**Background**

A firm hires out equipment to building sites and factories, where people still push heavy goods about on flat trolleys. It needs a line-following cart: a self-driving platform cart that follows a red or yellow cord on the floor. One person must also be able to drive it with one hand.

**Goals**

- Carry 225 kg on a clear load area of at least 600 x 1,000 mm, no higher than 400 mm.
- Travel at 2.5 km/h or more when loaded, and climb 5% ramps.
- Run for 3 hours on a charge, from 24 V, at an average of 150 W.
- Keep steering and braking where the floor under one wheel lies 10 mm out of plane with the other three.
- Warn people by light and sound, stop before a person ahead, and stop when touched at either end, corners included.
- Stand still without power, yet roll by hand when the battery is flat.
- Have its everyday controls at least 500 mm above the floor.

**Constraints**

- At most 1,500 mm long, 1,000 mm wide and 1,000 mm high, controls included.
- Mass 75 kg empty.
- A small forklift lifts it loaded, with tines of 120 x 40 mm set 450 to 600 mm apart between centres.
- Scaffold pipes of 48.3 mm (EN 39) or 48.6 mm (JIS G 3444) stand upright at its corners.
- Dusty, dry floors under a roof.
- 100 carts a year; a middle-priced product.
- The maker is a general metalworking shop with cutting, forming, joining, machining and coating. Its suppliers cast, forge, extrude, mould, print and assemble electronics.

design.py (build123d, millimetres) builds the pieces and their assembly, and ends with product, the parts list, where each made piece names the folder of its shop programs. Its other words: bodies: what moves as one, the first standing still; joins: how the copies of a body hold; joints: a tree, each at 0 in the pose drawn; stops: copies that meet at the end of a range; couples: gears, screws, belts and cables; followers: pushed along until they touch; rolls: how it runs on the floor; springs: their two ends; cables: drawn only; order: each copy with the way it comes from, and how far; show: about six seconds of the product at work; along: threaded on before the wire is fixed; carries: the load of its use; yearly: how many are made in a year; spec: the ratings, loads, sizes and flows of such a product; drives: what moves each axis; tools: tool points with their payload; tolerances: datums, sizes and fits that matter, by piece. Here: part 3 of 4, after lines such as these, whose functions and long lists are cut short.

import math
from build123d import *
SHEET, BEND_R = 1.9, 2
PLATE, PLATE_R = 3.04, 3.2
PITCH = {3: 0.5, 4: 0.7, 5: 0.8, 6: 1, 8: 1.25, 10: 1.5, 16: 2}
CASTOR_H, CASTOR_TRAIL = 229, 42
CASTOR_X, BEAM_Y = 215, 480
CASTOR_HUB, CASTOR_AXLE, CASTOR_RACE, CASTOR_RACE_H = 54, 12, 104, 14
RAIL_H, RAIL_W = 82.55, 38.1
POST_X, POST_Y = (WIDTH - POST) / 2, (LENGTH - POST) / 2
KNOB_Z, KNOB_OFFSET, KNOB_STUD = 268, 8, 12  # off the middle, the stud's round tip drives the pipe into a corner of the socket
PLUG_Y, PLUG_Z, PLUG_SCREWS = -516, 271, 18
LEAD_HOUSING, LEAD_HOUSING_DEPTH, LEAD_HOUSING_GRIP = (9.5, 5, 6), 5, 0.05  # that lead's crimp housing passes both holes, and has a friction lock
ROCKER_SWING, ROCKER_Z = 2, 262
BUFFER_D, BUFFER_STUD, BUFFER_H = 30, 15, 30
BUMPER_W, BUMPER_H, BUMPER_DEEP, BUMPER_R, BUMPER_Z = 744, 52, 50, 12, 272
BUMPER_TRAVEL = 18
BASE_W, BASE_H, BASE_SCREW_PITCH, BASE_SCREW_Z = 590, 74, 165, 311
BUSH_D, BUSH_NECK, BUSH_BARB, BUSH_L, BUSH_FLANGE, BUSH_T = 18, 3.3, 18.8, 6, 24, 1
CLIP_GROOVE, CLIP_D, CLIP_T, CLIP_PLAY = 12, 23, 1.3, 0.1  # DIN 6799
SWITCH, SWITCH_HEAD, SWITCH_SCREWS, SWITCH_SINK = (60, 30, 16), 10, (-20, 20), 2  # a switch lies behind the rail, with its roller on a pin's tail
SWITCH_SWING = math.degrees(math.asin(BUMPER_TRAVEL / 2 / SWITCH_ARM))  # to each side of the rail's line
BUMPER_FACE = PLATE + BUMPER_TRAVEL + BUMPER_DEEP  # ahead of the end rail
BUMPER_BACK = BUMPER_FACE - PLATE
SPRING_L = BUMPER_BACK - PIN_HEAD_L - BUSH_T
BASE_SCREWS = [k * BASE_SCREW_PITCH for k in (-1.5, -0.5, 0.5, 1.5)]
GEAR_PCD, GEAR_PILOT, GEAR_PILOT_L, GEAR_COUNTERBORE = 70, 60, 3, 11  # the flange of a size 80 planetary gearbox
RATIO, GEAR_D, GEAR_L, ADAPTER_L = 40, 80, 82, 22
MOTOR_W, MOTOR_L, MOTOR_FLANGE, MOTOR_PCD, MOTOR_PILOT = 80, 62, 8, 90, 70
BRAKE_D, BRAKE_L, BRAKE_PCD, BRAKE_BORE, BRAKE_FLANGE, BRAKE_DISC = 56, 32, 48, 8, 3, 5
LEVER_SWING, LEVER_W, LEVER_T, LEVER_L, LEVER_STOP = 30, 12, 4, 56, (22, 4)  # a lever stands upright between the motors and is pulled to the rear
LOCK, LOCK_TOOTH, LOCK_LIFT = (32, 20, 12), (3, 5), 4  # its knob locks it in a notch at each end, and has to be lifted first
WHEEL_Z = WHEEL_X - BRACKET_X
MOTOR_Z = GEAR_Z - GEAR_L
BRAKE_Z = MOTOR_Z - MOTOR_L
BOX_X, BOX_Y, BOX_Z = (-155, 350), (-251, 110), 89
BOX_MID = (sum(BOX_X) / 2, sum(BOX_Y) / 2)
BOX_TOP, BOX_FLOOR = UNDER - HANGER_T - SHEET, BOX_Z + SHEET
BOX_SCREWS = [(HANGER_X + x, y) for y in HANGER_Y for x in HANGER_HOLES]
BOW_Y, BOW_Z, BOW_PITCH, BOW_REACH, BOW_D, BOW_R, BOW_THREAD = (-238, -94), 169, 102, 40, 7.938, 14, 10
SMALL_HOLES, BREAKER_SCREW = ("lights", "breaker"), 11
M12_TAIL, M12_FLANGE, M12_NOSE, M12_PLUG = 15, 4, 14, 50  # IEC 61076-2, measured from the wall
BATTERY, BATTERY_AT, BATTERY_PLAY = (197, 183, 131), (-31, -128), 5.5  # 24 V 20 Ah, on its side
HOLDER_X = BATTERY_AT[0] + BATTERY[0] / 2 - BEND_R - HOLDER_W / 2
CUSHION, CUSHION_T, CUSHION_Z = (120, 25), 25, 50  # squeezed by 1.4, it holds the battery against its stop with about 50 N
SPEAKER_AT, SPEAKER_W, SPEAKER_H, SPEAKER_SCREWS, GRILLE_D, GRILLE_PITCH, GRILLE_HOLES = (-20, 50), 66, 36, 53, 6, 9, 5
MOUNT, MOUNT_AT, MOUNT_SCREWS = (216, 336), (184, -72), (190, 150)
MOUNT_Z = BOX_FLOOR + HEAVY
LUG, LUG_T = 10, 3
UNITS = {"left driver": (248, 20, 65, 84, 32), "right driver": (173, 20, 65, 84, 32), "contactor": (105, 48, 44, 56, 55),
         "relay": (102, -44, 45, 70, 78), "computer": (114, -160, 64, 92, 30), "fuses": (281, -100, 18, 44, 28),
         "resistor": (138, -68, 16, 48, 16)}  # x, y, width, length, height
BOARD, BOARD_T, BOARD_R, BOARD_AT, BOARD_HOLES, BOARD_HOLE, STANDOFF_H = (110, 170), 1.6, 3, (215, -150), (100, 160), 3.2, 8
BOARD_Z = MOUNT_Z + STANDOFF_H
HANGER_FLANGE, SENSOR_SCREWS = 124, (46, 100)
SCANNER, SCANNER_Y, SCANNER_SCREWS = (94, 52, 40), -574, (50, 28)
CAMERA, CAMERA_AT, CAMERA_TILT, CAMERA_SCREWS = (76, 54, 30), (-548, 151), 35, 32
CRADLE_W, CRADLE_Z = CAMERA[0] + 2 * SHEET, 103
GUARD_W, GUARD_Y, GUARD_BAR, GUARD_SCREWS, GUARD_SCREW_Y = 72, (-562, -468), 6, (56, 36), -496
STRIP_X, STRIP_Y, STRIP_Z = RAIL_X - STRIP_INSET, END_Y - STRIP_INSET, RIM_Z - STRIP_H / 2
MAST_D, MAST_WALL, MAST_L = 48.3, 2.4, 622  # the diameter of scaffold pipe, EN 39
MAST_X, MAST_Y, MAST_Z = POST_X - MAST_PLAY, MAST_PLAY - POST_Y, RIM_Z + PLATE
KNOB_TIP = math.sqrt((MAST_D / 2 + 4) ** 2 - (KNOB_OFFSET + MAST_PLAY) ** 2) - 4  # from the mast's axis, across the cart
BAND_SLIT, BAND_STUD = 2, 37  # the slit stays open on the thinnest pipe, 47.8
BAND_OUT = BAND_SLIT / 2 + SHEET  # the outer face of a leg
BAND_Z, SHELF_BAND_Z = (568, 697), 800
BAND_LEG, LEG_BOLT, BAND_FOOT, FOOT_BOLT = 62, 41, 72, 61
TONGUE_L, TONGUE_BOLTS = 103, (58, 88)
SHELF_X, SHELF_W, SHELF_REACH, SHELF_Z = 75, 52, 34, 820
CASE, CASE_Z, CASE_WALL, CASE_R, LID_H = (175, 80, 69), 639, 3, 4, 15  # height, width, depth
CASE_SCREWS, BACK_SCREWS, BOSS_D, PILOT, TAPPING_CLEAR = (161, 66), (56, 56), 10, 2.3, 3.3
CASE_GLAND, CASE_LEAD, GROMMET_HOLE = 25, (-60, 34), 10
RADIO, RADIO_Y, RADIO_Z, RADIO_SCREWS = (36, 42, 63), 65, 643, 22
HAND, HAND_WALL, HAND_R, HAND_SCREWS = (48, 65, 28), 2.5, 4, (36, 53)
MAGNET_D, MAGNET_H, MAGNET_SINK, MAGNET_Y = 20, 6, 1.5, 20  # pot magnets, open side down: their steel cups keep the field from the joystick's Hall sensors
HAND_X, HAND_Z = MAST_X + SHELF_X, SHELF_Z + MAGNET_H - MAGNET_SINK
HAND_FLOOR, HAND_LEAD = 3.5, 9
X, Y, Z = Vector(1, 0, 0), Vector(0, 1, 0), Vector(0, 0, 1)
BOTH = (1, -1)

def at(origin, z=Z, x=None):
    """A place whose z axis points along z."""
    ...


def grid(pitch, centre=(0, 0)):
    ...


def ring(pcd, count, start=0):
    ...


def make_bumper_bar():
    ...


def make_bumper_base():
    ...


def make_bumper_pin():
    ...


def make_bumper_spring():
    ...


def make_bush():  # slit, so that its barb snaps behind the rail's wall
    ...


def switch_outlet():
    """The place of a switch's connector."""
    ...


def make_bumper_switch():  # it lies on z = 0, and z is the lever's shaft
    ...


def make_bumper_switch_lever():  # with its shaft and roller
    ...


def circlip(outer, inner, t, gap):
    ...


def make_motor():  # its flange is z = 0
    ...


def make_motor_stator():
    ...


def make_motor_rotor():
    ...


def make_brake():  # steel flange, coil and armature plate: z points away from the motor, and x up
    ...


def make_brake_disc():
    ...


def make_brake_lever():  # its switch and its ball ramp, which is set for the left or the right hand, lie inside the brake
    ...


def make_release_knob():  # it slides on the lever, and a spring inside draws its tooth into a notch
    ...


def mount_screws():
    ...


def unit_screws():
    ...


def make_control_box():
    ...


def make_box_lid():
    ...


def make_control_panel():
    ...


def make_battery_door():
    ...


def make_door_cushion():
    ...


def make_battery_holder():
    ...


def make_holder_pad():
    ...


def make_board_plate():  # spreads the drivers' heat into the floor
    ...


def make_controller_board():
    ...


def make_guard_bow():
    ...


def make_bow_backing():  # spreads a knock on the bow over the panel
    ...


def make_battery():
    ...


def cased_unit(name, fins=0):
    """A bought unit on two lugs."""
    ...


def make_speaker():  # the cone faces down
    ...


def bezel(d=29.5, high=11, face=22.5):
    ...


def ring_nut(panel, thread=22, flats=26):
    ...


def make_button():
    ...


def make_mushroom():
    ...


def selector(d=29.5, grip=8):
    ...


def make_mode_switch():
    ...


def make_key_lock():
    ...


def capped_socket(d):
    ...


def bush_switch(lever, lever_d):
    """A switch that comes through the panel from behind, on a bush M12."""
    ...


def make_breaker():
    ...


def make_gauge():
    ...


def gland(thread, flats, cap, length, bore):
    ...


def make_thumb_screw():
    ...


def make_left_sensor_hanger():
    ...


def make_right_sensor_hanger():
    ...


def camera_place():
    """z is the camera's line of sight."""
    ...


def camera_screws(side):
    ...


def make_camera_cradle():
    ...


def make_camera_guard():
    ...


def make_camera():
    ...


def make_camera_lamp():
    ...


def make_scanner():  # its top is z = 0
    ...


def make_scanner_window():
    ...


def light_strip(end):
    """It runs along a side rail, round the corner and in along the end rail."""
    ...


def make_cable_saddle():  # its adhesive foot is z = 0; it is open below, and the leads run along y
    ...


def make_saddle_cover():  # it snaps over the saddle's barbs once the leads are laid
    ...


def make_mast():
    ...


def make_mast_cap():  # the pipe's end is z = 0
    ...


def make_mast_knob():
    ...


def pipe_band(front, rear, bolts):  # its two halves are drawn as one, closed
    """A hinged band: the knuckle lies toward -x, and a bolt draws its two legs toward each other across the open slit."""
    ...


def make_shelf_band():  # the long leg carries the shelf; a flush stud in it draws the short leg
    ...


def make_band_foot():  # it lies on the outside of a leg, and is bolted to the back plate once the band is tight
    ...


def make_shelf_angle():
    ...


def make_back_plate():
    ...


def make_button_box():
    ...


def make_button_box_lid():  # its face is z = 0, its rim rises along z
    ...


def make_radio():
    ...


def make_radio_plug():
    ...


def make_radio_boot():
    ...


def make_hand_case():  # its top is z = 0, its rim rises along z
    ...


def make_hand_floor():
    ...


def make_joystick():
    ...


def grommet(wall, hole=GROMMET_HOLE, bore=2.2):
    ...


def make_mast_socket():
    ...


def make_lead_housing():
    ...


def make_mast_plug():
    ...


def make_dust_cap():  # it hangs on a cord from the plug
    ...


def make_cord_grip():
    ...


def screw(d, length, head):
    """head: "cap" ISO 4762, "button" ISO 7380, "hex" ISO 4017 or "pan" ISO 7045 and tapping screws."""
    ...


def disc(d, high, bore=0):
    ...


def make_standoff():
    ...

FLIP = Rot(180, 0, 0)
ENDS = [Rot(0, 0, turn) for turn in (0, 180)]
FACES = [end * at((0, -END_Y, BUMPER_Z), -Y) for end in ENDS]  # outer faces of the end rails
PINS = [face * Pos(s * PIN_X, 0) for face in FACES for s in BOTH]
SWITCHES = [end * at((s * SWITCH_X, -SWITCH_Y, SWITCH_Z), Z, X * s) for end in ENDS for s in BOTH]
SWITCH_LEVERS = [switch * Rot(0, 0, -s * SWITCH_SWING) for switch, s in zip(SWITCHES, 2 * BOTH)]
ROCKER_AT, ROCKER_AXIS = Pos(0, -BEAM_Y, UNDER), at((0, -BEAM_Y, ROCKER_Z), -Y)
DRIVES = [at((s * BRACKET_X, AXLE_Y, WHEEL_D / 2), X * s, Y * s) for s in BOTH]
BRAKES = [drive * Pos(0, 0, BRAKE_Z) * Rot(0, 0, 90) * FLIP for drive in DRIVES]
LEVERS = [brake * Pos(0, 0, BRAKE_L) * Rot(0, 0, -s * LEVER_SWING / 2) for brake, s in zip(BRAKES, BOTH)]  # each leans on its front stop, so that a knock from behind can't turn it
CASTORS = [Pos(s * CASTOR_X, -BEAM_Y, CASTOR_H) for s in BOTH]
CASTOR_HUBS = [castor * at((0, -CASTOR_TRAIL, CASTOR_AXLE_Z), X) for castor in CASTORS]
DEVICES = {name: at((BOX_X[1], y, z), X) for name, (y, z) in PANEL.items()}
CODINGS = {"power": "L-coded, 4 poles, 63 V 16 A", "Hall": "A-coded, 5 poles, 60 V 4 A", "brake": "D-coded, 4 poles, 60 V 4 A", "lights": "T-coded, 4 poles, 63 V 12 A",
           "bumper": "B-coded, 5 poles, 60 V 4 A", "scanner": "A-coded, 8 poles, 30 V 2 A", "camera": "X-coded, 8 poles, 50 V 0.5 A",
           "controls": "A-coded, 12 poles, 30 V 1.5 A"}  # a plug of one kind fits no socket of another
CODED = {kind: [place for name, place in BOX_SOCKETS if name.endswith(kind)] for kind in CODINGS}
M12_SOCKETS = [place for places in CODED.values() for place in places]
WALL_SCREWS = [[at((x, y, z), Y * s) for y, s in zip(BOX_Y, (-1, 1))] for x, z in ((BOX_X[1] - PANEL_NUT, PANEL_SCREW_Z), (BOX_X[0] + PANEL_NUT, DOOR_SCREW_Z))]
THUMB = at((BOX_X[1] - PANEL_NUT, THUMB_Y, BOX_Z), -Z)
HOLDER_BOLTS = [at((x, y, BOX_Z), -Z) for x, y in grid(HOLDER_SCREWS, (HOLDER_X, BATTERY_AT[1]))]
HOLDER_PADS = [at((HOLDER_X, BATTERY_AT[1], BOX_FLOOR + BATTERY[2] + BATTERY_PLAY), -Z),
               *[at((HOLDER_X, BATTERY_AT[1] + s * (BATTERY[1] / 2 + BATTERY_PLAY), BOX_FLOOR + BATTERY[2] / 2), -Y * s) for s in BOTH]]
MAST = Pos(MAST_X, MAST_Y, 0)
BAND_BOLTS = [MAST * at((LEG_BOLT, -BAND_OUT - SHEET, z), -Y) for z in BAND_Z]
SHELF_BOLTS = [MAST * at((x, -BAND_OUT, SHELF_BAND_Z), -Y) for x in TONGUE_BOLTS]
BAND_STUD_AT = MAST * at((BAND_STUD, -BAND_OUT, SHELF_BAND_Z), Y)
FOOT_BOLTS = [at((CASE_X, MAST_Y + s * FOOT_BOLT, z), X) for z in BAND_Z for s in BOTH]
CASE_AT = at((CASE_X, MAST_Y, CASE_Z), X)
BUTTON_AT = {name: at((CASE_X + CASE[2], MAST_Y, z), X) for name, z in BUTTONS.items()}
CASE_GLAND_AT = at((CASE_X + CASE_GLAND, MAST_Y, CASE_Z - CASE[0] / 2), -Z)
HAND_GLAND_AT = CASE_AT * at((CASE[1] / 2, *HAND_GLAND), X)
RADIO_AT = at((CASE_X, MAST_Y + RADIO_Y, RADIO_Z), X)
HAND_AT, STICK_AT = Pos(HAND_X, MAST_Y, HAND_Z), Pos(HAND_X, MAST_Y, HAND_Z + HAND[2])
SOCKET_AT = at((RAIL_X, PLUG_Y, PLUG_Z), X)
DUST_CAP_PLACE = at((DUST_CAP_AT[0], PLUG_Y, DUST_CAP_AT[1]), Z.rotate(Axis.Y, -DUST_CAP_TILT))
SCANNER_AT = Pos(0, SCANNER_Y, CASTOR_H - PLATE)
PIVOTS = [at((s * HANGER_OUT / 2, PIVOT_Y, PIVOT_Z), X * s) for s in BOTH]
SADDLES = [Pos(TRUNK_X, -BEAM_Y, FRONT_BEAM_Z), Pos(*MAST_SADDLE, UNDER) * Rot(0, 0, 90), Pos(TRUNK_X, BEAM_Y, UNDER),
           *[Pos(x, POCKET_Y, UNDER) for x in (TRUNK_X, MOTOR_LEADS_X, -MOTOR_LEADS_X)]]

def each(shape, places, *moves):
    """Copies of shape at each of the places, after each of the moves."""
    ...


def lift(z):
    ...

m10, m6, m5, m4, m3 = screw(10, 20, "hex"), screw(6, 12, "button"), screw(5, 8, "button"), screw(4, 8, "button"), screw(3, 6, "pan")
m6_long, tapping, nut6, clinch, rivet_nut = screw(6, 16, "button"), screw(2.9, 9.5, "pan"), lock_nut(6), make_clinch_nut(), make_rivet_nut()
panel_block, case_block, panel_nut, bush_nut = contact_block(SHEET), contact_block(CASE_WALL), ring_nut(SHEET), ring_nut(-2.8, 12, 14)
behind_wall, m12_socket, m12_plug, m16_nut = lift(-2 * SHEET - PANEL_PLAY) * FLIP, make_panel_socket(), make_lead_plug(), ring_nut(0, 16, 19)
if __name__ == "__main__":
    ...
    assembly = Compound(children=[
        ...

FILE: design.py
        *each(make_motor(), DRIVES, lift(MOTOR_Z)),  # Motor case
        *each(make_motor_stator(), DRIVES, lift(MOTOR_Z)),  # Motor stator
        *each(make_motor_rotor(), DRIVES, lift(MOTOR_Z)),  # Motor rotor
        *each(screw(6, 20, "cap"), DRIVES, *[at((*p, MOTOR_Z - MOTOR_FLANGE), -Z) for p in ring(MOTOR_PCD, 4, 45)]),  # Motor screw, thread lock
        *each(make_brake(), BRAKES),  # Brake
        *each(make_brake_disc(), DRIVES, lift(BRAKE_Z - BRAKE_FLANGE) * FLIP),  # Brake disc
        *each(make_brake_lever(), LEVERS),  # Brake lever
        *each(make_release_knob(), LEVERS),  # Release knob
        *each(screw(3, 40, "cap"), BRAKES, *[Pos(*p, BRAKE_L) for p in ring(BRAKE_PCD, 3, 60)]),  # Brake screw, thread lock

        *each(make_bush(), PINS, Location(), lift(-RAIL_W) * FLIP),  # Bumper bush
        *each(make_bumper_base(), FACES),  # Bumper base
        *each(m6_long, FACES, *[Pos(x, BASE_SCREW_Z - BUMPER_Z, PLATE) for x in BASE_SCREWS]),  # Base screw, thread lock
        *each(make_bumper_switch(), SWITCHES),  # Bumper switch
        *each(make_bumper_switch_lever(), SWITCH_LEVERS),  # Bumper switch lever
        *each(screw(4, 20, "cap"), SWITCHES, *[Pos(SWITCH_SCREWS[0], s * SWITCH_SCREWS[1] / 2, SWITCH[2] - SWITCH_SINK) for s in BOTH]),  # Switch screw, thread lock
        *each(m12_plug, SWITCHES, switch_outlet()),  # Switch plug
        *each(make_bumper_bar(), FACES, lift(BUMPER_FACE)),  # Bumper bar
        *each(make_bumper_pin(), PINS, lift(BUMPER_BACK)),  # Bumper pin
        *each(disc(12, 1.6, 6.4), PINS, lift(BUMPER_FACE)),  # Bumper washer
        *each(screw(6, 12, "hex"), PINS, lift(BUMPER_FACE + 1.6)),  # Bumper screw, thread lock
        *each(make_bumper_spring(), PINS, lift(BUSH_T)),  # Bumper spring
        *each(circlip(CLIP_D, CLIP_GROOVE, CLIP_T, 10), PINS, lift(-RAIL_W - BUSH_T - CLIP_T)),  # Bumper clip

        Pos(*BOX_MID, BOX_Z) * make_control_box(),  # Control box-1
        Pos(*BOX_MID, BOX_TOP) * make_box_lid(),  # Box lid-1
        *each(m6, [at((x, y, BOX_TOP - SHEET), -Z) for x, y in BOX_SCREWS]),  # Box screw, thread lock
        at((BOX_X[1], BOX_MID[1], BOX_FLOOR), X) * make_control_panel(),  # Control panel-1
        at((BOX_X[0], BOX_MID[1], BOX_FLOOR), -X, -Y) * make_battery_door(),  # Battery door-1
        at((BOX_X[0] + SHEET, BATTERY_AT[1], BOX_FLOOR + CUSHION_Z), X) * make_door_cushion(),  # Door cushion-1
        *each(clinch, WALL_SCREWS[0], behind_wall),  # Panel nut
        THUMB * lift(-2 * SHEET) * FLIP * clinch,  # Panel nut
        *each(clinch, WALL_SCREWS[1], behind_wall),  # Door nut
        *each(clinch, HOLDER_BOLTS, lift(-2 * SHEET) * FLIP),  # Holder nut
        *each(m5, WALL_SCREWS[0]),  # Panel screw, thread lock
        *each(make_thumb_screw(), [THUMB, *WALL_SCREWS[1]]),  # Thumb screw
        Pos(HOLDER_X, BATTERY_AT[1], BOX_FLOOR) * make_battery_holder(),  # Battery holder-1
        *each(make_holder_pad(), HOLDER_PADS),  # Holder pad
        *each(m5, HOLDER_BOLTS),  # Holder screw, thread lock
        Pos(*BATTERY_AT, BOX_FLOOR) * make_battery(),  # Battery-1
        Pos(*MOUNT_AT, BOX_FLOOR) * make_board_plate(),  # Board plate-1
        *each(m5, [at((x, y, BOX_Z), -Z) for x, y in mount_screws()]),  # Plate screw, thread lock
        *each(cased_unit("left driver", 7), [Pos(*UNITS[side + " driver"][:2], MOUNT_Z) for side in ("left", "right")]),  # Motor driver
        Pos(*UNITS["contactor"][:2], MOUNT_Z) * cased_unit("contactor"),  # Contactor-1
        Pos(*UNITS["relay"][:2], MOUNT_Z) * cased_unit("relay"),  # Safety relay-1
        Pos(*UNITS["computer"][:2], MOUNT_Z) * cased_unit("computer", 7),  # Vision computer-1
        Pos(*UNITS["fuses"][:2], MOUNT_Z) * cased_unit("fuses"),  # Fuse block-1
        Pos(*UNITS["resistor"][:2], MOUNT_Z) * cased_unit("resistor"),  # Precharge resistor-1
        *each(m4, [Pos(x, y, MOUNT_Z + LUG_T) for x, y in unit_screws()]),  # Unit screw, thread lock
        *each(make_standoff(), [Pos(x, y, MOUNT_Z) for x, y in grid(BOARD_HOLES, BOARD_AT)]),  # Standoff
        Pos(*BOARD_AT, BOARD_Z) * make_controller_board(),  # Controller board-1
        *each(m3, [Pos(x, y, BOARD_Z + BOARD_T) for x, y in grid(BOARD_HOLES, BOARD_AT)]),  # Board screw
        Pos(*SPEAKER_AT, BOX_FLOOR) * make_speaker(),  # Speaker-1
        *each(m4, [at((x, y, BOX_Z), -Z) for x, y in grid((SPEAKER_SCREWS, SPEAKER_SCREWS), SPEAKER_AT)]),  # Speaker screw
        *each(m12_socket, CODED["power"]),  # Power socket
        *each(m12_socket, CODED["Hall"]),  # Hall socket
        *each(m12_socket, CODED["brake"]),  # Brake socket
        *each(m12_socket, CODED["lights"]),  # Lights socket
        *each(m12_socket, CODED["bumper"]),  # Bumper socket
        *each(m12_socket, CODED["scanner"]),  # Scanner socket
        *each(m12_socket, CODED["camera"]),  # Camera socket
        *each(m12_socket, CODED["controls"]),  # Controls socket
        *each(m16_nut, M12_SOCKETS, lift(-SHEET)),  # Connector nut
        *each(m12_plug, CODED["power"]),  # Power plug
        *each(m12_plug, CODED["Hall"]),  # Hall plug
        *each(m12_plug, CODED["brake"]),  # Brake plug
        *each(m12_plug, CODED["lights"]),  # Lights plug
        *each(m12_plug, CODED["bumper"]),  # Bumper plug
        *each(m12_plug, CODED["scanner"]),  # Scanner plug
        *each(m12_plug, CODED["camera"]),  # Camera plug
        *each(m12_plug, CODED["controls"]),  # Controls plug
        *each(make_guard_bow(), [at((BOX_X[1], y, BOW_Z), X) for y in BOW_Y]),  # Guard bow
        *each(make_bow_backing(), [at((BOX_X[1] - SHEET, y, BOW_Z), -X) for y in BOW_Y]),  # Bow backing
        *each(screw(5, 12, "button"), [at((BOX_X[1] - SHEET - PLATE, y, BOW_Z + s * BOW_PITCH / 2), -X) for y in BOW_Y for s in BOTH]),  # Bow screw, thread lock
        DEVICES["stop"] * bezel(),  # Stop button-1
        DEVICES["stop"] * make_mushroom(),  # Stop button head-1
        DEVICES["stop"] * panel_block,  # Stop button contacts-1
        DEVICES["reset"] * bezel(),  # Reset button-1
        DEVICES["reset"] * make_button(),  # Reset button cap-1
        DEVICES["reset"] * panel_block,  # Reset button contacts-1
        DEVICES["key"] * bezel(30, 9, 19),  # Key switch-1
        DEVICES["key"] * make_key_lock(),  # Key switch lock-1
        DEVICES["key"] * panel_block,  # Key switch contacts-1
        DEVICES["volume"] * selector(),  # Volume switch-1
        DEVICES["volume"] * panel_block,  # Volume switch contacts-1
        DEVICES["service"] * capped_socket(26),  # Service socket-1
        DEVICES["charge"] * capped_socket(31),  # Charging socket-1
        DEVICES["gauge"] * make_gauge(),  # Battery gauge-1
        *each(panel_nut, [DEVICES[name] for name in ("service", "charge", "gauge")]),  # Socket nut
        DEVICES["lights"] * bush_switch(22, 5),  # Light switch-1
        DEVICES["breaker"] * make_breaker(),  # Circuit breaker-1
        DEVICES["breaker"] * Pos(0, BREAKER_SCREW) * m3,  # Breaker screw-1
        *each(bush_nut, [DEVICES[name] for name in SMALL_HOLES]),  # Switch nut

        make_left_sensor_hanger(),  # Left sensor hanger-1
        make_right_sensor_hanger(),  # Right sensor hanger-1
        *each(m6, [at((x, y, CASTOR_H - PLATE), -Z) for x, y in grid(SENSOR_SCREWS, (0, -BEAM_Y))]),  # Hanger screw, thread lock
        SCANNER_AT * make_scanner(),  # Scanner-1
        SCANNER_AT * make_scanner_window(),  # Scanner window-1
        *each(m4, [Pos(x, y, CASTOR_H) for x, y in grid(SCANNER_SCREWS, (0, SCANNER_Y))]),  # Scanner screw
        make_camera_cradle(),  # Camera cradle-1
        *each(m6_long, PIVOTS),  # Pivot screw
        *each(nut6, PIVOTS, lift(-PLATE - SHEET) * FLIP),  # Pivot nut
        camera_place() * make_camera(),  # Line camera-1
        camera_place() * make_camera_lamp(),  # Line camera lamp-1
        *each(m4, [at(p, X * s) for s in BOTH for p in camera_screws(s)]),  # Camera screw, thread lock

        lift(CRADLE_Z) * make_camera_guard(),  # Camera guard-1
        *each(m4, [Pos(x, y, CRADLE_Z + SHEET) for x, y in grid(GUARD_SCREWS, (0, GUARD_SCREW_Y))]),  # Guard screw, thread lock
        *each(light_strip("front"), [lift(STRIP_Z)], Location(), Rot(0, 180, 0)),  # Front light strip
        *each(light_strip("rear"), [lift(STRIP_Z) * FLIP], Location(), Rot(0, 180, 0)),  # Rear light strip
        *each(make_cable_saddle(), SADDLES),  # Cable saddle
        *each(make_saddle_cover(), SADDLES),  # Saddle cover
        SOCKET_AT * make_mast_socket(),  # Mast socket-1
        SOCKET_AT * lift(LEAD_HOUSING_DEPTH - 8) * make_lead_housing(),  # Mast lead plug-1
        *each(m3, [SOCKET_AT], *[Pos(x, y, 3) for x, y in grid((PLUG_SCREWS, PLUG_SCREWS))]),  # Socket screw
        SOCKET_AT * make_mast_plug(),  # Mast plug-1
        DUST_CAP_PLACE * make_dust_cap(),  # Dust cap-1

        MAST * lift(MAST_Z) * make_mast(),  # Mast-1
        MAST * lift(MAST_Z + MAST_L) * make_mast_cap(),  # Mast cap-1
        at((MAST_X + KNOB_TIP + KNOB_STUD, -POST_Y - KNOB_OFFSET, KNOB_Z), X) * make_mast_knob(),  # Mast knob-1
        *each(pipe_band(LEG_BOLT + 12, LEG_BOLT + 12, [LEG_BOLT]), [MAST * lift(z) for z in BAND_Z]),  # Box band
        *each(make_band_foot(), [MAST * lift(z) for z in BAND_Z], Location(), FLIP),  # Band foot
        MAST * lift(SHELF_BAND_Z) * make_shelf_band(),  # Shelf band-1
        *each(make_shelf_angle(), [MAST * Pos(sum(TONGUE_BOLTS) / 2, SHEET - BAND_SLIT / 2, SHELF_BAND_Z)], *ENDS),  # Shelf angle
        *each(screw(6, 20, "hex"), BAND_BOLTS),  # Band bolt
        BAND_STUD_AT * disc(6, 16),  # Band stud-1
        *each(nut6, BAND_BOLTS, lift(-2 * (BAND_OUT + SHEET)) * FLIP),  # Band nut
        BAND_STUD_AT * lift(2 * BAND_OUT) * nut6,  # Band nut
        *each(screw(6, 16, "hex"), SHELF_BOLTS),  # Shelf bolt
        *each(nut6, SHELF_BOLTS, lift(-3 * SHEET) * FLIP),  # Shelf nut
        CASE_AT * make_back_plate(),  # Back plate-1
        *each(screw(6, 12, "hex"), FOOT_BOLTS),  # Foot bolt
        *each(nut6, FOOT_BOLTS, lift(-2 * SHEET) * FLIP),  # Foot nut
        CASE_AT * make_button_box(),  # Button box-1
        CASE_GLAND_AT * gland(16, 19, 21.2, 25, 9),  # Cable gland-1
        CASE_GLAND_AT * lift(-CASE_WALL) * m16_nut,  # Gland nut-1
        HAND_GLAND_AT * gland(12, 15, 16.7, 22, 4),  # Lead gland-1
        HAND_GLAND_AT * ring_nut(CASE_WALL, 12, 15),  # Lead gland nut-1
        *each(tapping, [CASE_AT], *[at((x, y, -SHEET), -Z) for x, y in grid(BACK_SCREWS)]),  # Back screw
        CASE_AT * lift(CASE[2]) * Rot(0, 180, 0) * make_button_box_lid(),  # Button box lid-1
        *each(tapping, [CASE_AT], *[Pos(x, y, CASE[2] - LID_H + 3) for x, y in grid(CASE_SCREWS[::-1])]),  # Lid screw
        BUTTON_AT["start"] * bezel(),  # Start button-1
        BUTTON_AT["start"] * make_button(),  # Start button cap-1
        BUTTON_AT["start"] * case_block,  # Start button contacts-1
        BUTTON_AT["mode"] * make_mode_switch(),  # Mode switch-1
        BUTTON_AT["mode"] * case_block,  # Mode switch contacts-1
        BUTTON_AT["speed"] * selector(),  # Speed switch-1
        BUTTON_AT["speed"] * case_block,  # Speed switch contacts-1
        RADIO_AT * make_radio(),  # Radio-1
        RADIO_AT * make_radio_plug(),  # Radio plug-1
        RADIO_AT * make_radio_boot(),  # Radio plug boot-1
        *each(m4, [RADIO_AT], *[at((s * RADIO_SCREWS / 2, 0, -SHEET), -Z) for s in BOTH]),  # Radio screw
        CASE_AT * at((CASE[1] / 2, *CASE_LEAD), X) * grommet(CASE_WALL),  # Box grommet-1
        STICK_AT * Rot(0, 180, 0) * make_hand_case(),  # Controller case-1
        HAND_AT * make_hand_floor(),  # Controller floor-1
        *each(tapping, [HAND_AT], *[at((x, y, 0), -Z) for x, y in grid(HAND_SCREWS)]),  # Controller screw
        *each(disc(MAGNET_D, MAGNET_H), [Pos(HAND_X, MAST_Y + s * MAGNET_Y, SHELF_Z) for s in BOTH]),  # Magnet
        STICK_AT * make_joystick(),  # Joystick-1
        STICK_AT * ring_nut(HAND_WALL),  # Joystick nut-1
        HAND_AT * at((0, HAND[1] / 2, HAND_LEAD + 3), Y) * make_cord_grip(),  # Cord grip-1
    ])


# ---------------------------------------------------------------- pieces

ALU, ALU_SHEET, STEEL = "aluminium 6061-T6", "aluminium 5052-H32", "mild steel S235"
FRAME_PAINT, ZINC, BLACK, DARK = "#c2c5bf paint", "zinc steel", "black plastic", "#2b3440 paint"


def made(material, finish, *names):
    return {name: {"folder": name.lower().replace(" ", "_"), "material": material, "finish": finish} for name in names}


def standard(size, *names, **more):
    return {name: {"bought": size, **more} for name in names}


def bought(what, material, finish, grams, *names, **more):
    return standard(what, *names, material=material, finish=finish, grams=grams, **more)


def threads(d, z0, z1, places=((0, 0),), pitch=None, male=False):
    return [{"male": male, "d": d, "pitch": pitch or PITCH[d], "from": [x, y, z0], "to": [x, y, z1]} for x, y in places]


def operator(name, what, panel, bezel_finish=BLACK, head=None, head_finish=None):
    """A 22 mm control: its barrel passes the panel, and its contacts screw on from behind."""
    return {**bought(what, "PA6", bezel_finish, 18, name, threads=threads(22, 0, -14, pitch=1.5, male=True)),
            **bought(what, "PA6", BLACK, 25, name + " contacts", threads=threads(22, -panel, -15, pitch=1.5)),
            **(bought(what, "PA6", head_finish, 8, f"{name} {head}") if head else {})}


def m12_lead(kind, name):
    return bought(f"circular cable plug connector M12, {CODINGS[kind]}", "TPU", BLACK, 15, name, threads=threads(12, M12_FLANGE + 2, M12_NOSE, pitch=1))


def m12(kind):
    """A socket in the control box's wall, and the plug of the lead that comes to it."""
    return {**bought(f"circular panel socket connector M12, {CODINGS[kind]}", "brass", "chrome", 21, f"{kind.title()} socket",
                     threads=threads(16, 0, -M12_TAIL, pitch=1.5, male=True) + threads(12, M12_NOSE, M12_FLANGE, pitch=1, male=True)),
            **m12_lead(kind, f"{kind.title()} plug")}


CASTOR = "swivel castor 175 x 42, crowned polyurethane tread, ball bearings, 200 kg"
GEARBOX = "planetary gearbox 80 mm, 40:1, hollow keyed output 20 mm, 50 N m"
MOTOR = "brushless motor 24 V 200 W, 0.64 N m, 3000 rpm, with Hall sensors as encoder"
BRAKE = "spring-applied brake 24 V 9 W, 1 N m, with steel flange, one-way hand release, locking knob and release switch"
LIMIT = "roller lever limit switch 30 x 16, 2 NC, positive opening, 70 degrees of travel, connector M12 B-coded"
CAMERA_UNIT = "colour line camera 5 V 3 W with LED lamp"
# A scanner of this size is an obstacle sensor with no safety rating.
SCANNER_UNIT = "solid-state laser obstacle scanner 24 V 3 W, 120 degrees, 4 m, with field output, health output and data"
RADIO_UNIT = "radio receiver 2.4 GHz, 5 V"
BARREL, BUSH_THREAD = threads(22, 0, -14, pitch=1.5, male=True), threads(12, -SHEET, 7, pitch=1, male=True)

PIECES = {
    **made(ALU, FRAME_PAINT, "Left rail", "Right rail", "End rail", "Corner post", "Socket floor", "Axle beam", "Front beam", "Cross member",
           "Rocker lug", "Switch shelf", "Drive pad", "Hanger bar", "Fork pocket"),
    **made(ALU_SHEET, "aluminium", "Deck", "Box lid"),
    **made(ALU_SHEET, "#9aa08c paint", "Bumper bar"),
    **made(ALU_SHEET, "#aeb0b2 paint", "Control box", "Control panel", "Battery door"),
    **made(ALU_SHEET, "aluminium", "Battery holder"),
    **made(ALU, "aluminium", "Bearing housing", "Bearing spacer", "Board plate", "Rocker", "Rocker block"),
    **made(STEEL, ZINC, "Bumper base", "Left sensor hanger", "Right sensor hanger", "Camera cradle", "Mast", "Band foot", "Shelf angle", "Back plate", "Bow backing"),
    **made(STEEL, DARK, "Drive bracket"),
    **made(STEEL, "black paint", "Guard bow", "Camera guard"),
    **made("stainless steel 303", "stainless steel", "Bumper pin", "Rocker pin"),
    **made("stainless steel 304", "stainless steel", "Bumper spring"),
    **made("steel C45", ZINC, "Axle"),
    **made("aluminium A356", "#5b9dbd paint", "Wheel centre"),
    **made("rubber NR", "#4a4632 rubber", "Wheel tread"),
    **made("foam", "dark grey plastic", "Door cushion"),
    **made("FR4", "green plastic", "Controller board"),
    **made("PA12", "#cfd0c4 plastic", "Button box", "Button box lid"),
    **made("PA12", BLACK, "Controller case", "Controller floor"),

    **bought(CASTOR, "steel", ZINC, 620, "Castor plate"),
    **bought(CASTOR, "steel", ZINC, 1080, "Castor fork"),
    **bought(CASTOR, "PA6", "#8c9094 plastic", 620, "Castor wheel"),
    **bought(CASTOR, "TPU", "#1f9490 rubber", 260, "Castor tread"),
    **bought(GEARBOX, "steel", DARK, 1650, "Gearbox", threads=threads(6, 0, -12, ring(GEAR_PCD, 4)) + threads(6, -GEAR_L, 14 - GEAR_L, ring(MOTOR_PCD, 4, 45))),
    **bought(GEARBOX, "steel", "steel", 470, "Gearbox output"),
    **bought(GEARBOX, "steel", "steel", 100, "Gearbox input"),
    **bought(MOTOR, "aluminium", "black paint", 620, "Motor case", threads=threads(3, -MOTOR_L, 10 - MOTOR_L, ring(BRAKE_PCD, 3, 30))),
    **bought(MOTOR, "electrical steel", "copper", 600, "Motor stator"),
    **bought(MOTOR, "steel", "steel", 340, "Motor rotor"),
    **bought(BRAKE, "steel", "blackened steel", 380, "Brake"),
    **bought(BRAKE, "steel", "steel", 25, "Brake disc"),
    **bought(BRAKE, "steel", ZINC, 28, "Brake lever"),
    **bought(BRAKE, "zinc", "red paint", 40, "Release knob"),
    **bought("flanged composite bush 16 x 18 x 12, flange 24", "mild steel strip with sintered bronze and PTFE lining", "tin-plated steel", 6.3, "Rocker bush"),
    **bought("polyurethane buffer 30 x 30, 90 Shore A, stud M8 x 15 with a locking patch", "TPU", "black rubber", 40, "Rocker buffer", threads=threads(8, 0, -BUFFER_STUD, male=True)),
    **standard("BEARING 6005", "Axle bearing outer ring", "Axle bearing inner ring"),
    **bought("internal circlip DIN 472 47 x 1.75", "spring steel", "blackened steel", 6.5, "Bore circlip", flexible=True),
    **bought("external circlip DIN 471 25 x 1.2", "spring steel", "blackened steel", 1.8, "Shaft circlip", flexible=True),
    **bought("parallel key DIN 6885 A 6 x 6 x 32", "steel", "steel", 8.7, "Gearbox key"),
    **bought("parallel key DIN 6885 A 6 x 6 x 40", "steel", "steel", 11, "Wheel key"),
    **bought("slit clip bush 16 x 18, for a wall of 3", "acetal (POM)", "#d8cfa8 plastic", 0.8, "Bumper bush", flexible=True),
    **bought(LIMIT, "PA6", BLACK, 60, "Bumper switch", threads=[
        {"male": True, "d": 12, "pitch": 1, **{end: list((switch_outlet() * lift(z)).position) for end, z in (("from", M12_NOSE), ("to", M12_FLANGE))}}]),
    **bought(LIMIT, "stainless steel", "stainless steel", 15, "Bumper switch lever"),
    **m12_lead("bumper", "Switch plug"),

    **bought("LiFePO4 battery 24 V 20 Ah, 30 A, with protection board, thermistor and carrying strap", "ABS", "#23262b plastic", 6400, "Battery"),
    **bought("self-adhesive foam strip 15 x 6, 60 long, faced with slick polyethylene film", "foam", "dark grey plastic", 0.6, "Holder pad"),
    **bought("brushless motor driver 24 V, 10 A rated, 20 A peak, with safe torque off", "aluminium", "black paint", 200, "Motor driver"),
    **bought("DC contactor 50 A, coil 24 V 3 W, with mirror contact", "PA6", BLACK, 190, "Contactor"),
    **bought("aluminium-clad resistor 22 ohm 50 W", "aluminium", "aluminium", 30, "Precharge resistor"),
    **bought("programmable safety relay 24 V 3 W, two-channel inputs, speed monitor for two axes, 6 A contacts", "PA6", "yellow plastic", 260, "Safety relay"),
    **bought("fuse block, 2 blade fuses 32 V, 7.5 A and 10 A", "PA6", BLACK, 30, "Fuse block"),
    **bought("vision computer 24 V 10 W", "aluminium", "aluminium", 230, "Vision computer"),
    **bought("weatherproof speaker 8 ohm 3 W", "ABS", BLACK, 110, "Speaker", threads=threads(4, 0, 8, grid((SPEAKER_SCREWS, SPEAKER_SCREWS)))),
    **operator("Stop button", "emergency stop button 22 mm, latching, 2 NC", SHEET, head="head", head_finish="#b3242c plastic"),
    **operator("Reset button", "push button 22 mm, 1 NO", SHEET, head="cap", head_finish="#1d9a4a plastic"),
    **operator("Key switch", "key switch 22 mm, 2 NO, 24 V 10 A", SHEET, head="lock", head_finish="blackened steel"),
    **operator("Volume switch", "selector switch 22 mm, 2 positions", SHEET),
    **operator("Start button", "push button 22 mm, 2 NO", CASE_WALL, head="cap", head_finish="#1d9a4a plastic"),
    **operator("Mode switch", "cam switch 22 mm, 4 positions", CASE_WALL),
    **operator("Speed switch", "selector switch 22 mm, 2 positions", CASE_WALL),
    **bought("USB panel socket M22 with cap", "PA6", BLACK, 20, "Service socket", threads=BARREL),
    **bought("charging socket M22 with cap and pilot contact, 30 V 10 A", "PA6", BLACK, 30, "Charging socket", threads=BARREL),
    **bought("LED battery gauge 24 V, M22", "ABS", "#d0453f plastic", 25, "Battery gauge", threads=BARREL),
    **bought("toggle switch M12, 24 V 6 A", "PA6", BLACK, 25, "Light switch", threads=BUSH_THREAD),
    **bought("thermal circuit breaker M12, 30 A, resettable fuse", "PA6", BLACK, 30, "Circuit breaker", threads=BUSH_THREAD + threads(3, -SHEET, -SHEET - 6, [(0, BREAKER_SCREW)])),
    **bought("panel nut M22 x 1.5", "PA6", BLACK, 2, "Socket nut", threads=threads(22, -SHEET, -SHEET - 2.8, pitch=1.5)),
    **bought("panel nut M22 x 1.5", "PA6", BLACK, 2, "Joystick nut", threads=threads(22, -HAND_WALL, -HAND_WALL - 2.8, pitch=1.5)),
    **bought("panel nut M12 x 1", "brass", "blackened steel", 1.5, "Switch nut", threads=threads(12, 0, 2.8, pitch=1)),
    **bought("thumb joystick M22, 5 V, 2 Hall outputs of 0.5 to 4.5 V, sprung to the middle, with an out-of-centre contact", "PA6", BLACK, 30, "Joystick", threads=BARREL),
    **bought(SCANNER_UNIT, "ABS", BLACK, 190, "Scanner", threads=threads(4, 0, -8, grid(SCANNER_SCREWS))),
    **bought(SCANNER_UNIT, "PC", "#b9b5b4 plastic", 3, "Scanner window"),
    **bought(CAMERA_UNIT, "aluminium", "black paint", 180, "Line camera", threads=[
        {"male": False, "d": 4, "pitch": PITCH[4], "from": [x, y, 0], "to": [x - math.copysign(8, x), y, 0]} for x, y in grid((CAMERA[0], CAMERA_SCREWS))]),
    **bought(CAMERA_UNIT, "PC", "#c8732e plastic", 3, "Line camera lamp"),
    **bought(RADIO_UNIT, "ABS", "#35383d plastic", 70, "Radio", threads=threads(4, 0, 8, [(s * RADIO_SCREWS / 2, 0) for s in BOTH])),
    **bought(RADIO_UNIT, "ABS", "#b5a67c plastic", 10, "Radio plug"),
    **bought(RADIO_UNIT, "PVC", BLACK, 6, "Radio plug boot"),
    **bought("RGB LED strip in a sheath 14 x 26, 24 V 4 W, 520 long, self-adhesive", "PVC", "#f2f6ff plastic", 150, "Front light strip"),
    **bought("RGB LED strip in a sheath 14 x 26, 24 V 5 W, 630 long, self-adhesive", "PVC", "#f2f6ff plastic", 180, "Rear light strip"),
    **{name: entry for kind in CODINGS for name, entry in m12(kind).items()},
    **bought("dust cap for the circular plug, on a cord", "PA6", "#2c3644 plastic", 4, "Dust cap"),
    **bought("adhesive cable saddle 40 x 20, open", "PA6", BLACK, 3, "Cable saddle"),
    **bought("snap-on cover for a cable saddle 40 x 20", "PA6", BLACK, 2, "Saddle cover"),
    **bought("circular flange socket, 12 poles, with a keyed header in its back", "PA6", BLACK, 15, "Mast socket", threads=threads(18, 18, 6, pitch=1, male=True)),
    **bought("keyed crimp housing, 12 poles, pitch 1.25", "PA6", "white plastic", 0.5, "Mast lead plug"),
    **bought("circular keyed plug with a screw ring, 12 poles", "PA6", BLACK, 30, "Mast plug", threads=threads(18, 8, 18, pitch=1)),
    **bought("hinged pipe clamp 48.3, 25 x 1.9, short legs", "steel", ZINC, 100, "Box band"),
    **bought("hinged pipe clamp 48.3, 25 x 1.9, one long leg", "steel", ZINC, 135, "Shelf band"),
    **bought("domed pipe cap 48.3", "TPE", "#e6b619 plastic", 25, "Mast cap"),
    **bought("star knob 38, stud M8 x 12 with a round tip", "PA6", BLACK, 25, "Mast knob", threads=threads(8, 0, -KNOB_STUD, male=True)),
    **bought("knurled thumb screw M5 x 10 on a steel stem, with a nylon locking patch", "PA6", BLACK, 11, "Thumb screw", threads=threads(5, 0, -10, male=True)),
    **bought("slit grommet 13, bore 5, for a wall of 3", "rubber EPDM", "black rubber", 0.8, "Frame grommet"),
    **bought("grommet 10, for a wall of 3", "rubber EPDM", "black rubber", 0.5, "Box grommet"),
    **bought("snap-in cord grip for a round lead of 4", "PA6", BLACK, 0.5, "Cord grip"),
    **bought("flat pot magnet 20 x 6, ferrite in a steel cup, 30 N", "steel", ZINC, 10, "Magnet"),
    **bought("lock nut M16 x 1.5 for a gland", "PA6", "#b8bab2 plastic", 1.5, "Gland nut", "Connector nut", threads=threads(16, 0, -2.8, pitch=1.5)),
    **bought("lock nut M12 x 1.5 for a gland", "PA6", BLACK, 1, "Lead gland nut", threads=threads(12, -CASE_WALL, -CASE_WALL - 2.8, pitch=1.5)),
    **bought("countersunk rivet nut M6", "steel", ZINC, 3, "Rivet nut", threads=threads(6, -6, -13)),
    **bought("hexagon standoff M3 x 8, male and female", "brass", "brass", 1.5, "Standoff", threads=threads(3, 0, -6, male=True) + threads(3, STANDOFF_H, STANDOFF_H - 6)),

    **standard("GLAND M16", "Cable gland", finish="#b8bab2 plastic"),
    **standard("GLAND M12", "Lead gland", finish=BLACK),
    **standard("DIN6799 12", "Bumper clip"),
    **standard("ISO2338 6x20", "Drive dowel", "Rocker dowel"),
    **standard("STUD M6x16", "Band stud"),
    **standard("ISO4026 M6x10", "Pin set screw, thread lock"),
    **standard("CLINCH M5", "Panel nut", "Door nut", "Holder nut"),
    **standard("ISO7089 M6", "Bumper washer"),
    **standard("ISO7089 M16", "Wheel washer"),
    **standard("ISO7040 M6", "Pivot nut", "Band nut", "Shelf nut", "Foot nut"),
    **standard("ISO7040 M16", "Wheel nut"),
    **standard("ISO4017 M10x20", "Castor bolt, thread lock", "Bracket bolt, thread lock"),
    **standard("ISO4017 M6x20", "Band bolt"),
    **standard("ISO4017 M6x16", "Shelf bolt"),
    **standard("ISO4017 M6x12", "Bumper screw, thread lock", "Foot bolt"),
    **standard("ISO4762 M8x40", "Block screw, thread lock"),
    **standard("ISO4762 M6x50", "Gearbox screw, thread lock"),
    **standard("ISO4762 M6x20", "Motor screw, thread lock"),
    **standard("ISO4762 M4x20", "Switch screw, thread lock"),
    **standard("ISO4762 M3x40", "Brake screw, thread lock"),
    **standard("ISO7380 M8x20", "Housing screw, thread lock"),
    **standard("ISO7380 M6x16", "Deck screw, thread lock", "Base screw, thread lock", "Pivot screw"),
    **standard("ISO7380 M6x12", "Box screw, thread lock", "Hanger screw, thread lock"),
    **standard("ISO7380 M5x12", "Bow screw, thread lock"),
    **standard("ISO7380 M5x8", "Panel screw, thread lock", "Holder screw, thread lock", "Plate screw, thread lock"),
    **standard("ISO7380 M4x8", "Unit screw, thread lock", "Speaker screw", "Scanner screw", "Camera screw, thread lock", "Guard screw, thread lock", "Radio screw"),
    **standard("ISO7045 M3x6", "Board screw", "Socket screw", "Breaker screw"),
    **standard("TAPPING 2.9x9.5", "Back screw", "Lid screw", "Controller screw"),
}


# ---------------------------------------------------------------- what moves, and what is joined

SIDES, BUMPERS = ("left", "right"), ("front", "rear")


def copies(piece, count, group=0):
    """The names of count copies; group picks the first, the second ... such set."""
    return [f"{piece}-{group * count + k + 1}" for k in range(count)]


def one(group, *pieces):
    return [f"{piece}-{group + 1}" for piece in pieces]


def point(place):
    return list(place.position)


def hinge(name, on, moves, place, axis):
    return {"name": name, "type": "hinge", "on": on, "moves": moves, "at": point(place), "axis": axis}


def slide(name, place):
    """It moves toward the frame."""
    return {"name": name, "type": "slide", "on": "frame", "moves": name, "at": point(place), "axis": list(-Plane(place).z_dir), "range": [0, BUMPER_TRAVEL]}


# Buttons, switches and joystick move as sold, and the camera's tilt is set and bolted; all stand still in the frame's or the rocker's body
BODIES, JOINTS, COUPLES, DRIVEN, STOPS, FOLLOWERS, SPRINGS = {"frame": ["Left rail-1"]}, [], [], [], [], [], []
# The sensors ride on the rocker, and so stay level with the floor under the castors.
BODIES["rocker"] = [*one(0, "Rocker", "Rocker block", "Rocker pin", "Pin set screw, thread lock", "Left sensor hanger", "Right sensor hanger", "Scanner", "Scanner window",
                         "Camera cradle", "Line camera", "Line camera lamp", "Camera guard"),
                    *[name for piece in ("Rocker dowel", "Rocker buffer", "Castor plate", "Pivot screw", "Pivot nut") for name in copies(piece, 2)],
                    *[name for piece in ("Block", "Hanger", "Camera", "Guard") for name in copies(f"{piece} screw, thread lock", 4)],
                    *copies("Scanner screw", 4), *copies("Castor bolt, thread lock", 8)]
JOINTS.append({**hinge("rocker", "frame", "rocker", ROCKER_AXIS, [0, -1, 0]), "range": [-ROCKER_SWING, ROCKER_SWING], "holds_by": "load"})
for k, side in enumerate(SIDES):
    BODIES[f"{side} wheel"] = [*one(k, "Axle", "Bearing spacer", "Shaft circlip", "Wheel centre", "Wheel tread", "Wheel washer", "Wheel nut", "Gearbox output"),
                               *one(k, "Wheel key", "Gearbox key"), *copies("Axle bearing inner ring", 2, k)]
    BODIES[f"{side} rotor"] = one(k, "Motor rotor", "Gearbox input", "Brake disc")
    BODIES[f"{side} brake lever"] = one(k, "Brake lever")
    BODIES[f"{side} release knob"] = one(k, "Release knob")
    BODIES[f"{side} castor fork"] = one(k, "Castor fork")
    BODIES[f"{side} castor wheel"] = one(k, "Castor wheel", "Castor tread")
    JOINTS += [hinge(f"{side} wheel", "frame", f"{side} wheel", DRIVES[k] * lift(WHEEL_Z), [1, 0, 0]),
               hinge(f"{side} rotor", "frame", f"{side} rotor", DRIVES[k] * lift(MOTOR_Z), [1, 0, 0]),
               {**hinge(f"{side} brake release", "frame", f"{side} brake lever", LEVERS[k], [-1, 0, 0]),
                "range": [0, LEVER_SWING], "after": {f"{side} release lock": LOCK_LIFT}, "holds_by": one(k, "Release knob", "Brake")},
               {"name": f"{side} release lock", "type": "slide", "on": f"{side} brake lever", "moves": f"{side} release knob", "at": point(LEVERS[k] * Pos(LEVER_L, 0, LEVER_T / 2)),
                "axis": list(Plane(LEVERS[k]).x_dir), "range": [0, LOCK_LIFT], "holds_by": one(k, "Release knob", "Brake lever")},
               hinge(f"{side} swivel", "rocker", f"{side} castor fork", CASTORS[k] * lift(-CASTOR_RACE_H), [0, 0, 1]),
               hinge(f"{side} castor wheel", f"{side} castor fork", f"{side} castor wheel", CASTOR_HUBS[k], [1, 0, 0])]
    COUPLES.append({"follows": f"{side} rotor", "drive": f"{side} wheel", "ratio": RATIO, "between": one(k, "Gearbox input", "Gearbox output"), "unit": True})
    STOPS += [*[{"joint": f"{side} brake release", "at": angle, "between": one(k, "Brake lever", "Brake")} for angle in (0, LEVER_SWING)],
              {"joint": "rocker", "at": BOTH[k] * ROCKER_SWING, "between": [*one(k, "Rocker buffer"), "Front beam-1"]}]
    # The 0.64 N m motor through its 40:1 gearbox, for 0.82 m/s (3 km/h); the brake gives 40 N m at the wheel
    DRIVEN.append({"joint": f"{side} wheel", "by": one(k, "Motor stator", "Motor rotor"), "rated": 24, "peak": 48, "speed": 450, "brake": True})
for k, end in enumerate(BUMPERS):
    bumper = f"{end} bumper"
    BODIES[bumper] = [*one(k, "Bumper bar"), *[name for piece in ("pin", "washer", "screw, thread lock", "clip") for name in copies(f"Bumper {piece}", 2, k)]]
    JOINTS.append(slide(bumper, FACES[k]))
    STOPS += [{"joint": bumper, "at": 0, "between": [f"Bumper clip-{2 * k + 1}", f"Bumper bush-{4 * k + 2}"]},
              {"joint": bumper, "at": BUMPER_TRAVEL, "between": one(k, "Bumper bar", "Bumper base")}]
    for n, side in enumerate(SIDES[::1 - 2 * k], 2 * k):
        lever = f"{end} {side} switch"
        BODIES[lever] = one(n, "Bumper switch lever")
        JOINTS.append({**hinge(lever, "frame", lever, SWITCHES[n] * lift(SWITCH[2]), [0, 0, BOTH[n % 2]]), "range": [0, 2 * SWITCH_SWING]})
        FOLLOWERS.append({"joint": lever, "between": one(n, "Bumper switch lever", "Bumper pin"), "toward": -1})
        SPRINGS.append({"copy": f"Bumper spring-{n + 1}", "from": ["frame", point(PINS[n] * lift(BUSH_T))], "to": [bumper, point(PINS[n] * lift(BUSH_T + SPRING_L))]})

RAILS, BANDS = ["Left rail-1", "Right rail-1"], [*copies("Box band", 2), "Shelf band-1"]
# TIG with 4043 wire, in a jig to which the pads are screwed; the frame is machined and coated after welding
WELDS = [*[(rail, member) for rail in RAILS for member in (*copies("Fork pocket", 2), "Axle beam-1", "Front beam-1", *copies("Cross member", 2))],
         *[(f"Corner post-{k + 1}", member) for k in range(4) for member in (RAILS[k // 2], f"End rail-{2 - k % 2}", f"Socket floor-{k + 1}")],
         *[(lug, "Front beam-1") for lug in copies("Rocker lug", 2)], *[(shelf, f"End rail-{k + 1}") for k in range(2) for shelf in copies("Switch shelf", 2, k)],
         *[(pad, member) for pad in copies("Drive pad", 2) for member in ("Axle beam-1", "Fork pocket-2")],
         ("Hanger bar-1", "Fork pocket-1"), ("Hanger bar-2", "Cross member-1")]
SNAPPED = [*[(f"Bumper bush-{k + 1}", f"End rail-{k // 4 + 1}") for k in range(8)], ("Cord grip-1", "Controller case-1"),
           *zip(copies("Saddle cover", len(SADDLES)), copies("Cable saddle", len(SADDLES)))]
PRESSED = [*[(nut, "Control panel-1") for nut in copies("Panel nut", 3)], *[(nut, "Battery door-1") for nut in copies("Door nut", 2)],
           *[(nut, "Battery holder-1") for nut in copies("Holder nut", 4)], ("Mast cap-1", "Mast-1"),
           *[(dowel, f"Drive pad-{k + 1}") for k in range(2) for dowel in copies("Drive dowel", 2, k)], *[(dowel, "Rocker-1") for dowel in copies("Rocker dowel", 2)],
           *[(ring, f"Axle-{k + 1}") for k in range(2) for ring in copies("Axle bearing inner ring", 2, k)],
           *zip(copies("Rocker bush", 2), copies("Rocker lug", 2)), ("Band stud-1", "Shelf band-1"), ("Mast lead plug-1", "Mast socket-1")]
GLUED = [("Door cushion-1", "Battery door-1"), *[(pad, "Battery holder-1") for pad in copies("Holder pad", 3)],
         *[(magnet, "Controller floor-1") for magnet in copies("Magnet", 2)],
         *[(f"{end} light strip-{k + 1}", RAILS[k]) for end in ("Front", "Rear") for k in range(2)],
         *zip(copies("Cable saddle", len(SADDLES)), ("Front beam-1", "Fork pocket-1", "Axle beam-1", *3 * ["Fork pocket-2"]))]
JOINS = [*[[*pair, "weld"] for pair in WELDS], *[[*pair, "press"] for pair in PRESSED], *[[*pair, "glue"] for pair in GLUED], *[[*pair, "snap"] for pair in SNAPPED],
         *[[*one(k, "Wheel tread", "Wheel centre"), "overmould"] for k in range(2)],
         *[[f"Rivet nut-{k + 1}", ("Axle beam-1", "Front beam-1")[k % 2], "crimp"] for k in range(4)], *[[nut, f"End rail-{k + 1}", "crimp"] for k in range(2) for nut in copies("Rivet nut", 4, k + 1)],
         *[[band, "Mast-1", "clamp"] for band in BANDS],
         ["Magnet-1", "Shelf angle-1", "magnet"], ["Magnet-2", "Shelf angle-2", "magnet"]]


# ---------------------------------------------------------------- order of assembly

def put(names, way=None, travel=None):
    step = {"put": [names] if isinstance(names, str) else names}
    return {**step, "from": list(way), "travel": travel} if way else step


def group(name, steps, way, travel):
    return [{"group": name, "steps": steps}, put("@" + name, way, travel)]


def frame_steps():
    beam = [put("Front beam-1"), *[put(lug, Y * s, 10) for lug, s in zip(copies("Rocker lug", 2), BOTH)]]
    ends = [step for k, s in enumerate(BOTH) for step in group(f"{BUMPERS[k]} rail", [put(one(k, "End rail")), put(copies("Switch shelf", 2, k), Y * s, 10)], Z, 100)]
    return [put("Left rail-1"), put(copies("Fork pocket", 2), -X, 40), put(["Axle beam-1", *copies("Cross member", 2)], -X, 10), *group("front beam", beam, -X, 10),
            put("Right rail-1", -X, 40), put(copies("Corner post", 4), Z, 100), *ends, put(copies("Socket floor", 4), -Z, 10),
            put([*copies("Drive pad", 2), *copies("Hanger bar", 2)], -Z, 30), put(copies("Drive dowel", 4), -Z, 20), put(copies("Rivet nut", 4), Z, 20),
            put(copies("Rivet nut", 4, 1), -Y, 20), put(copies("Rivet nut", 4, 2), Y, 20), put(copies("Cable saddle", len(SADDLES)), -Z, 20),
            put([*copies("Front light strip", 2), *copies("Rear light strip", 2)], -Z, 60)]


def harness_steps():
    # Each lead is laid with its plugs on. The mast socket's goes up through the rail, small plug first, and its slit grommet follows.
    switches = [step for n, switch in enumerate(SWITCHES) for step in (
        put(one(n, "Bumper switch", "Bumper switch lever"), Z, 70), put(copies("Switch screw, thread lock", 2, n), Z, 25), put(one(n, "Switch plug"), -Plane(switch).x_dir, 15))]
    return [*switches, *group("mast socket", [put("Mast socket-1"), put("Mast lead plug-1", -X, 10)], X, 12), put(copies("Socket screw", 4), X, 10),
            put("Frame grommet-1", -Z, 8), put("Saddle cover-1", -Z, 10)]


def rocker_steps():
    rocker = [put("Rocker-1"), put(copies("Rocker dowel", 2), Z, 20), put("Rocker block-1", Z, 15), put(copies("Block screw, thread lock", 4), Z, 45), put(copies("Rocker buffer", 2), Z, 20)]
    return [*[put(bush, Y * -s, 15) for bush, s in zip(copies("Rocker bush", 2), BOTH)], *group("rocker", rocker, -Z, 60), put("Rocker pin-1", -Y, 180),
            put("Pin set screw, thread lock-1", -Z, 30)]


def castor_steps(k):
    bolts = [{"put": copies("Castor bolt, thread lock", 2, 2 * k + n), "path": [[0, 0, -60], [25 * s, 0, 0], [0, 0, -200]]} for n, s in enumerate(BOTH)]
    return [put(one(k, "Castor plate", "Castor fork", "Castor wheel", "Castor tread"), -Z, 30), *bolts]


def drive_steps(k):
    out = X * BOTH[k]
    bearings = [one(n, "Axle bearing outer ring", "Axle bearing inner ring") for n in (2 * k, 2 * k + 1)]
    # The bare axle stands on its collar in a tube, and each bearing is pressed home on the oiled seat by a sleeve on its inner ring.
    axle = [put(one(k, "Axle")), put(bearings[0], -out, 90), put(one(k, "Bearing spacer"), -out, 80), put(bearings[1], -out, 60)]
    # The outer rings are a sliding fit in the housing's H7 seat: the axle with its bearings goes in from the gearbox's end, as far as the lip.
    steps = [put(one(k, "Bearing housing")), *group(f"{SIDES[k]} axle", axle, -out, 145),
             put(one(k, "Bore circlip"), -out, 50), put(one(k, "Shaft circlip"), -out, 55), put(one(k, "Gearbox key"), Z, 10),
             put(one(k, "Gearbox", "Gearbox output", "Gearbox input"), -out, 50), put(copies("Gearbox screw, thread lock", 4, k), out, 70),
             put(one(k, "Motor case", "Motor stator", "Motor rotor"), -out, 35), put(copies("Motor screw, thread lock", 4, k), -out, 25),
             put(one(k, "Brake", "Brake disc", "Brake lever", "Release knob"), -out, 20), put(copies("Brake screw, thread lock", 3, k), -out, 45),
             put(one(k, "Drive bracket"), out, 100), put(copies("Housing screw, thread lock", 4, k), out, 25), put(one(k, "Wheel key"), Z, 10),
             *group(f"{SIDES[k]} tyred wheel", [put(one(k, "Wheel centre")), put(one(k, "Wheel tread"), out, 50)], out, 80),
             put(one(k, "Wheel washer"), out, 30), put(one(k, "Wheel nut"), out, 30)]
    return [*group(f"{SIDES[k]} drive", steps, -Z, 40), put(copies("Bracket bolt, thread lock", 4, k), -Z, 25)]


def bumper_steps(k):
    out = -Y * BOTH[k]
    bushes = copies("Bumper bush", 4, k)
    bar = [put(one(k, "Bumper bar")), put(copies("Bumper pin", 2, k), -out, 60), put(copies("Bumper washer", 2, k), out, 10), put(copies("Bumper screw, thread lock", 2, k), out, 15)]
    return [put(bushes[::2], out, 15), put(bushes[1::2], -out, 15), put(one(k, "Bumper base"), out, 10), put(copies("Base screw, thread lock", 4, k), out, 20),
            put(copies("Bumper spring", 2, k), out, 10), *group(f"{BUMPERS[k]} bar", bar, out, 120), put(copies("Bumper clip", 2, k), Z, 22)]


def operator_steps(name, out, *heads):
    return [put(one(0, name, *[f"{name} {head}" for head in heads]), out, 20), put(f"{name} contacts-1", -out, 20)]


def connectors(piece):
    return [name for kind, places in CODED.items() for name in copies(f"{kind.title()} {piece}", len(places))]


def at_both_walls(names, side, travel):
    """Pieces that go to the control box's sockets, from outside (1) or from inside (-1)."""
    return [put([name for name, place in zip(names, M12_SOCKETS) if s * place.position.Y > 0], Y * (s * side), travel) for s in BOTH]

def box_steps():
    # The box is wired and tested on the bench, and its leads end at the sockets in its walls.
    panel = [put("Control panel-1"), put("Panel nut-1", Y, 10), put("Panel nut-2", -Y, 10), put("Panel nut-3", Z, 10), put(copies("Guard bow", 2), X, 10),
             put(copies("Bow backing", 2), -X, 30), put(copies("Bow screw, thread lock", 4), -X, 15),
             *operator_steps("Stop button", X, "head"), *operator_steps("Reset button", X, "cap"), *operator_steps("Key switch", X, "lock"), *operator_steps("Volume switch", X),
             put(one(0, "Service socket", "Charging socket", "Battery gauge"), X, 30), put(copies("Socket nut", 3), -X, 30),
             put(one(0, "Light switch", "Circuit breaker"), -X, 30), put(copies("Switch nut", 2), X, 25), put("Breaker screw-1", X, 10)]
    plate = [put("Board plate-1"), put([*copies("Motor driver", 2), *one(0, "Contactor", "Safety relay", "Vision computer", "Fuse block", "Precharge resistor"), *copies("Standoff", 4)], Z, 20),
             put(copies("Unit screw, thread lock", 2 * len(UNITS)), Z, 12), put("Controller board-1", Z, 10), put(copies("Board screw", 4), Z, 10)]
    steps = [put("Control box-1"), *at_both_walls(connectors("socket"), 1, 20), *at_both_walls(copies("Connector nut", len(M12_SOCKETS)), -1, 15),
             put("Speaker-1", Z, 150), put(copies("Speaker screw", 4), -Z, 12),
             *group("holder", [put("Battery holder-1"), put(copies("Holder nut", 4), Z, 10),
                               *[put(pad, Plane(place).z_dir, 15) for pad, place in zip(copies("Holder pad", 3), HOLDER_PADS)]], Z, 150),
             put(copies("Holder screw, thread lock", 4), -Z, 12),
             *group("electronics", plate, X, 300), put(copies("Plate screw, thread lock", 4), -Z, 12),
             *group("panel", panel, X, 60), put("Panel screw, thread lock-1", -Y, 12), put("Panel screw, thread lock-2", Y, 12), put("Thumb screw-1", -Z, 15), put("Box lid-1", Z, 10)]
    return [*group("box", steps, -Z, 40), put(copies("Box screw, thread lock", 8), -Z, 250)]


def sensor_steps():
    cradle = [put("Camera cradle-1"), put("Camera guard-1", -Z, 10), put(copies("Guard screw, thread lock", 4), Z, 12), put(one(0, "Line camera", "Line camera lamp"), Z, 80),
              put(copies("Camera screw, thread lock", 2), X, 12), put(copies("Camera screw, thread lock", 2, 1), -X, 12)]
    hanger = [put(one(0, "Scanner", "Scanner window")), put(one(0, "Left sensor hanger", "Right sensor hanger"), Y, 80), put(copies("Scanner screw", 4), Z, 12)]
    return [*group("hanger", hanger, -Z, 20), put(copies("Hanger screw, thread lock", 4), -Z, 15), *group("camera", cradle, -Z, 80),
            put("Pivot nut-1", -X, 10), put("Pivot nut-2", X, 10), put("Pivot screw-1", X, 20), put("Pivot screw-2", -X, 20)]


def mast_steps():
    lid = [put("Button box lid-1"), *operator_steps("Start button", X, "cap"), *operator_steps("Mode switch", X), *operator_steps("Speed switch", X)]
    case = [put("Button box-1"), put("Cable gland-1", -Z, 15), put("Gland nut-1", Z, 10), put("Box grommet-1", Y, 10), put("Lead gland-1", Y, 15), put("Lead gland nut-1", -Y, 10),
            put("Back plate-1", -X, 10), put(copies("Back screw", 4), -X, 12),
            put(one(0, "Radio", "Radio plug", "Radio plug boot"), X, 10), put(copies("Radio screw", 2), -X, 12), *group("lid", lid, X, 40), put(copies("Lid screw", 4), X, 25)]
    steps = [put("Mast-1"), put(BANDS[:2], Z, 320), *group("shelf band", [put("Shelf band-1"), put("Band stud-1", -Y, 20)], Z, 100), put("Mast cap-1", Z, 25),
             put([*copies("Band foot", 4), "Shelf angle-2"], X, 60), put("Shelf angle-1", X, 60), put([*copies("Band bolt", 2), *copies("Shelf bolt", 2)], -Y, 25),
             put([*copies("Band nut", 3), *copies("Shelf nut", 2)], Y, 14),
             *group("button box", case, X, 20), put(copies("Foot bolt", 4), X, 15), put(copies("Foot nut", 4), -X, 12)]
    hand = [put("Controller case-1"), put("Joystick-1", Z, 25), put("Joystick nut-1", -Z, 25), put("Cord grip-1", Y, 10), put("Controller floor-1", -Z, 10),
            put(copies("Controller screw", 4), -Z, 12), put(copies("Magnet", 2), -Z, 10)]
    return [*group("mast", steps, Z, 100), put("Mast knob-1", X, 15), put("Mast plug-1", X, 15), put("Dust cap-1", -Z, 20),
            *group("controller", hand, Z, 20)]


ORDER = [*frame_steps(), *harness_steps(), *rocker_steps(), *castor_steps(0), *castor_steps(1), *bumper_steps(0), *bumper_steps(1), *sensor_steps(), *box_steps(),
         *drive_steps(0), *drive_steps(1), *at_both_walls(connectors("plug"), 1, 15), put(copies("Saddle cover", len(SADDLES))[1:], -Z, 10), put("Battery-1", -X, 250),
         *group("door", [put("Battery door-1"), put("Door nut-1", Y, 10), put("Door nut-2", -Y, 10), put("Door cushion-1", X, 20)], -X, 30),
         put("Thumb screw-2", -Y, 15), put("Thumb screw-3", Y, 15), put("Deck-1", Z, 20), put(copies("Deck screw, thread lock", 4), Z, 20), *mast_steps()]
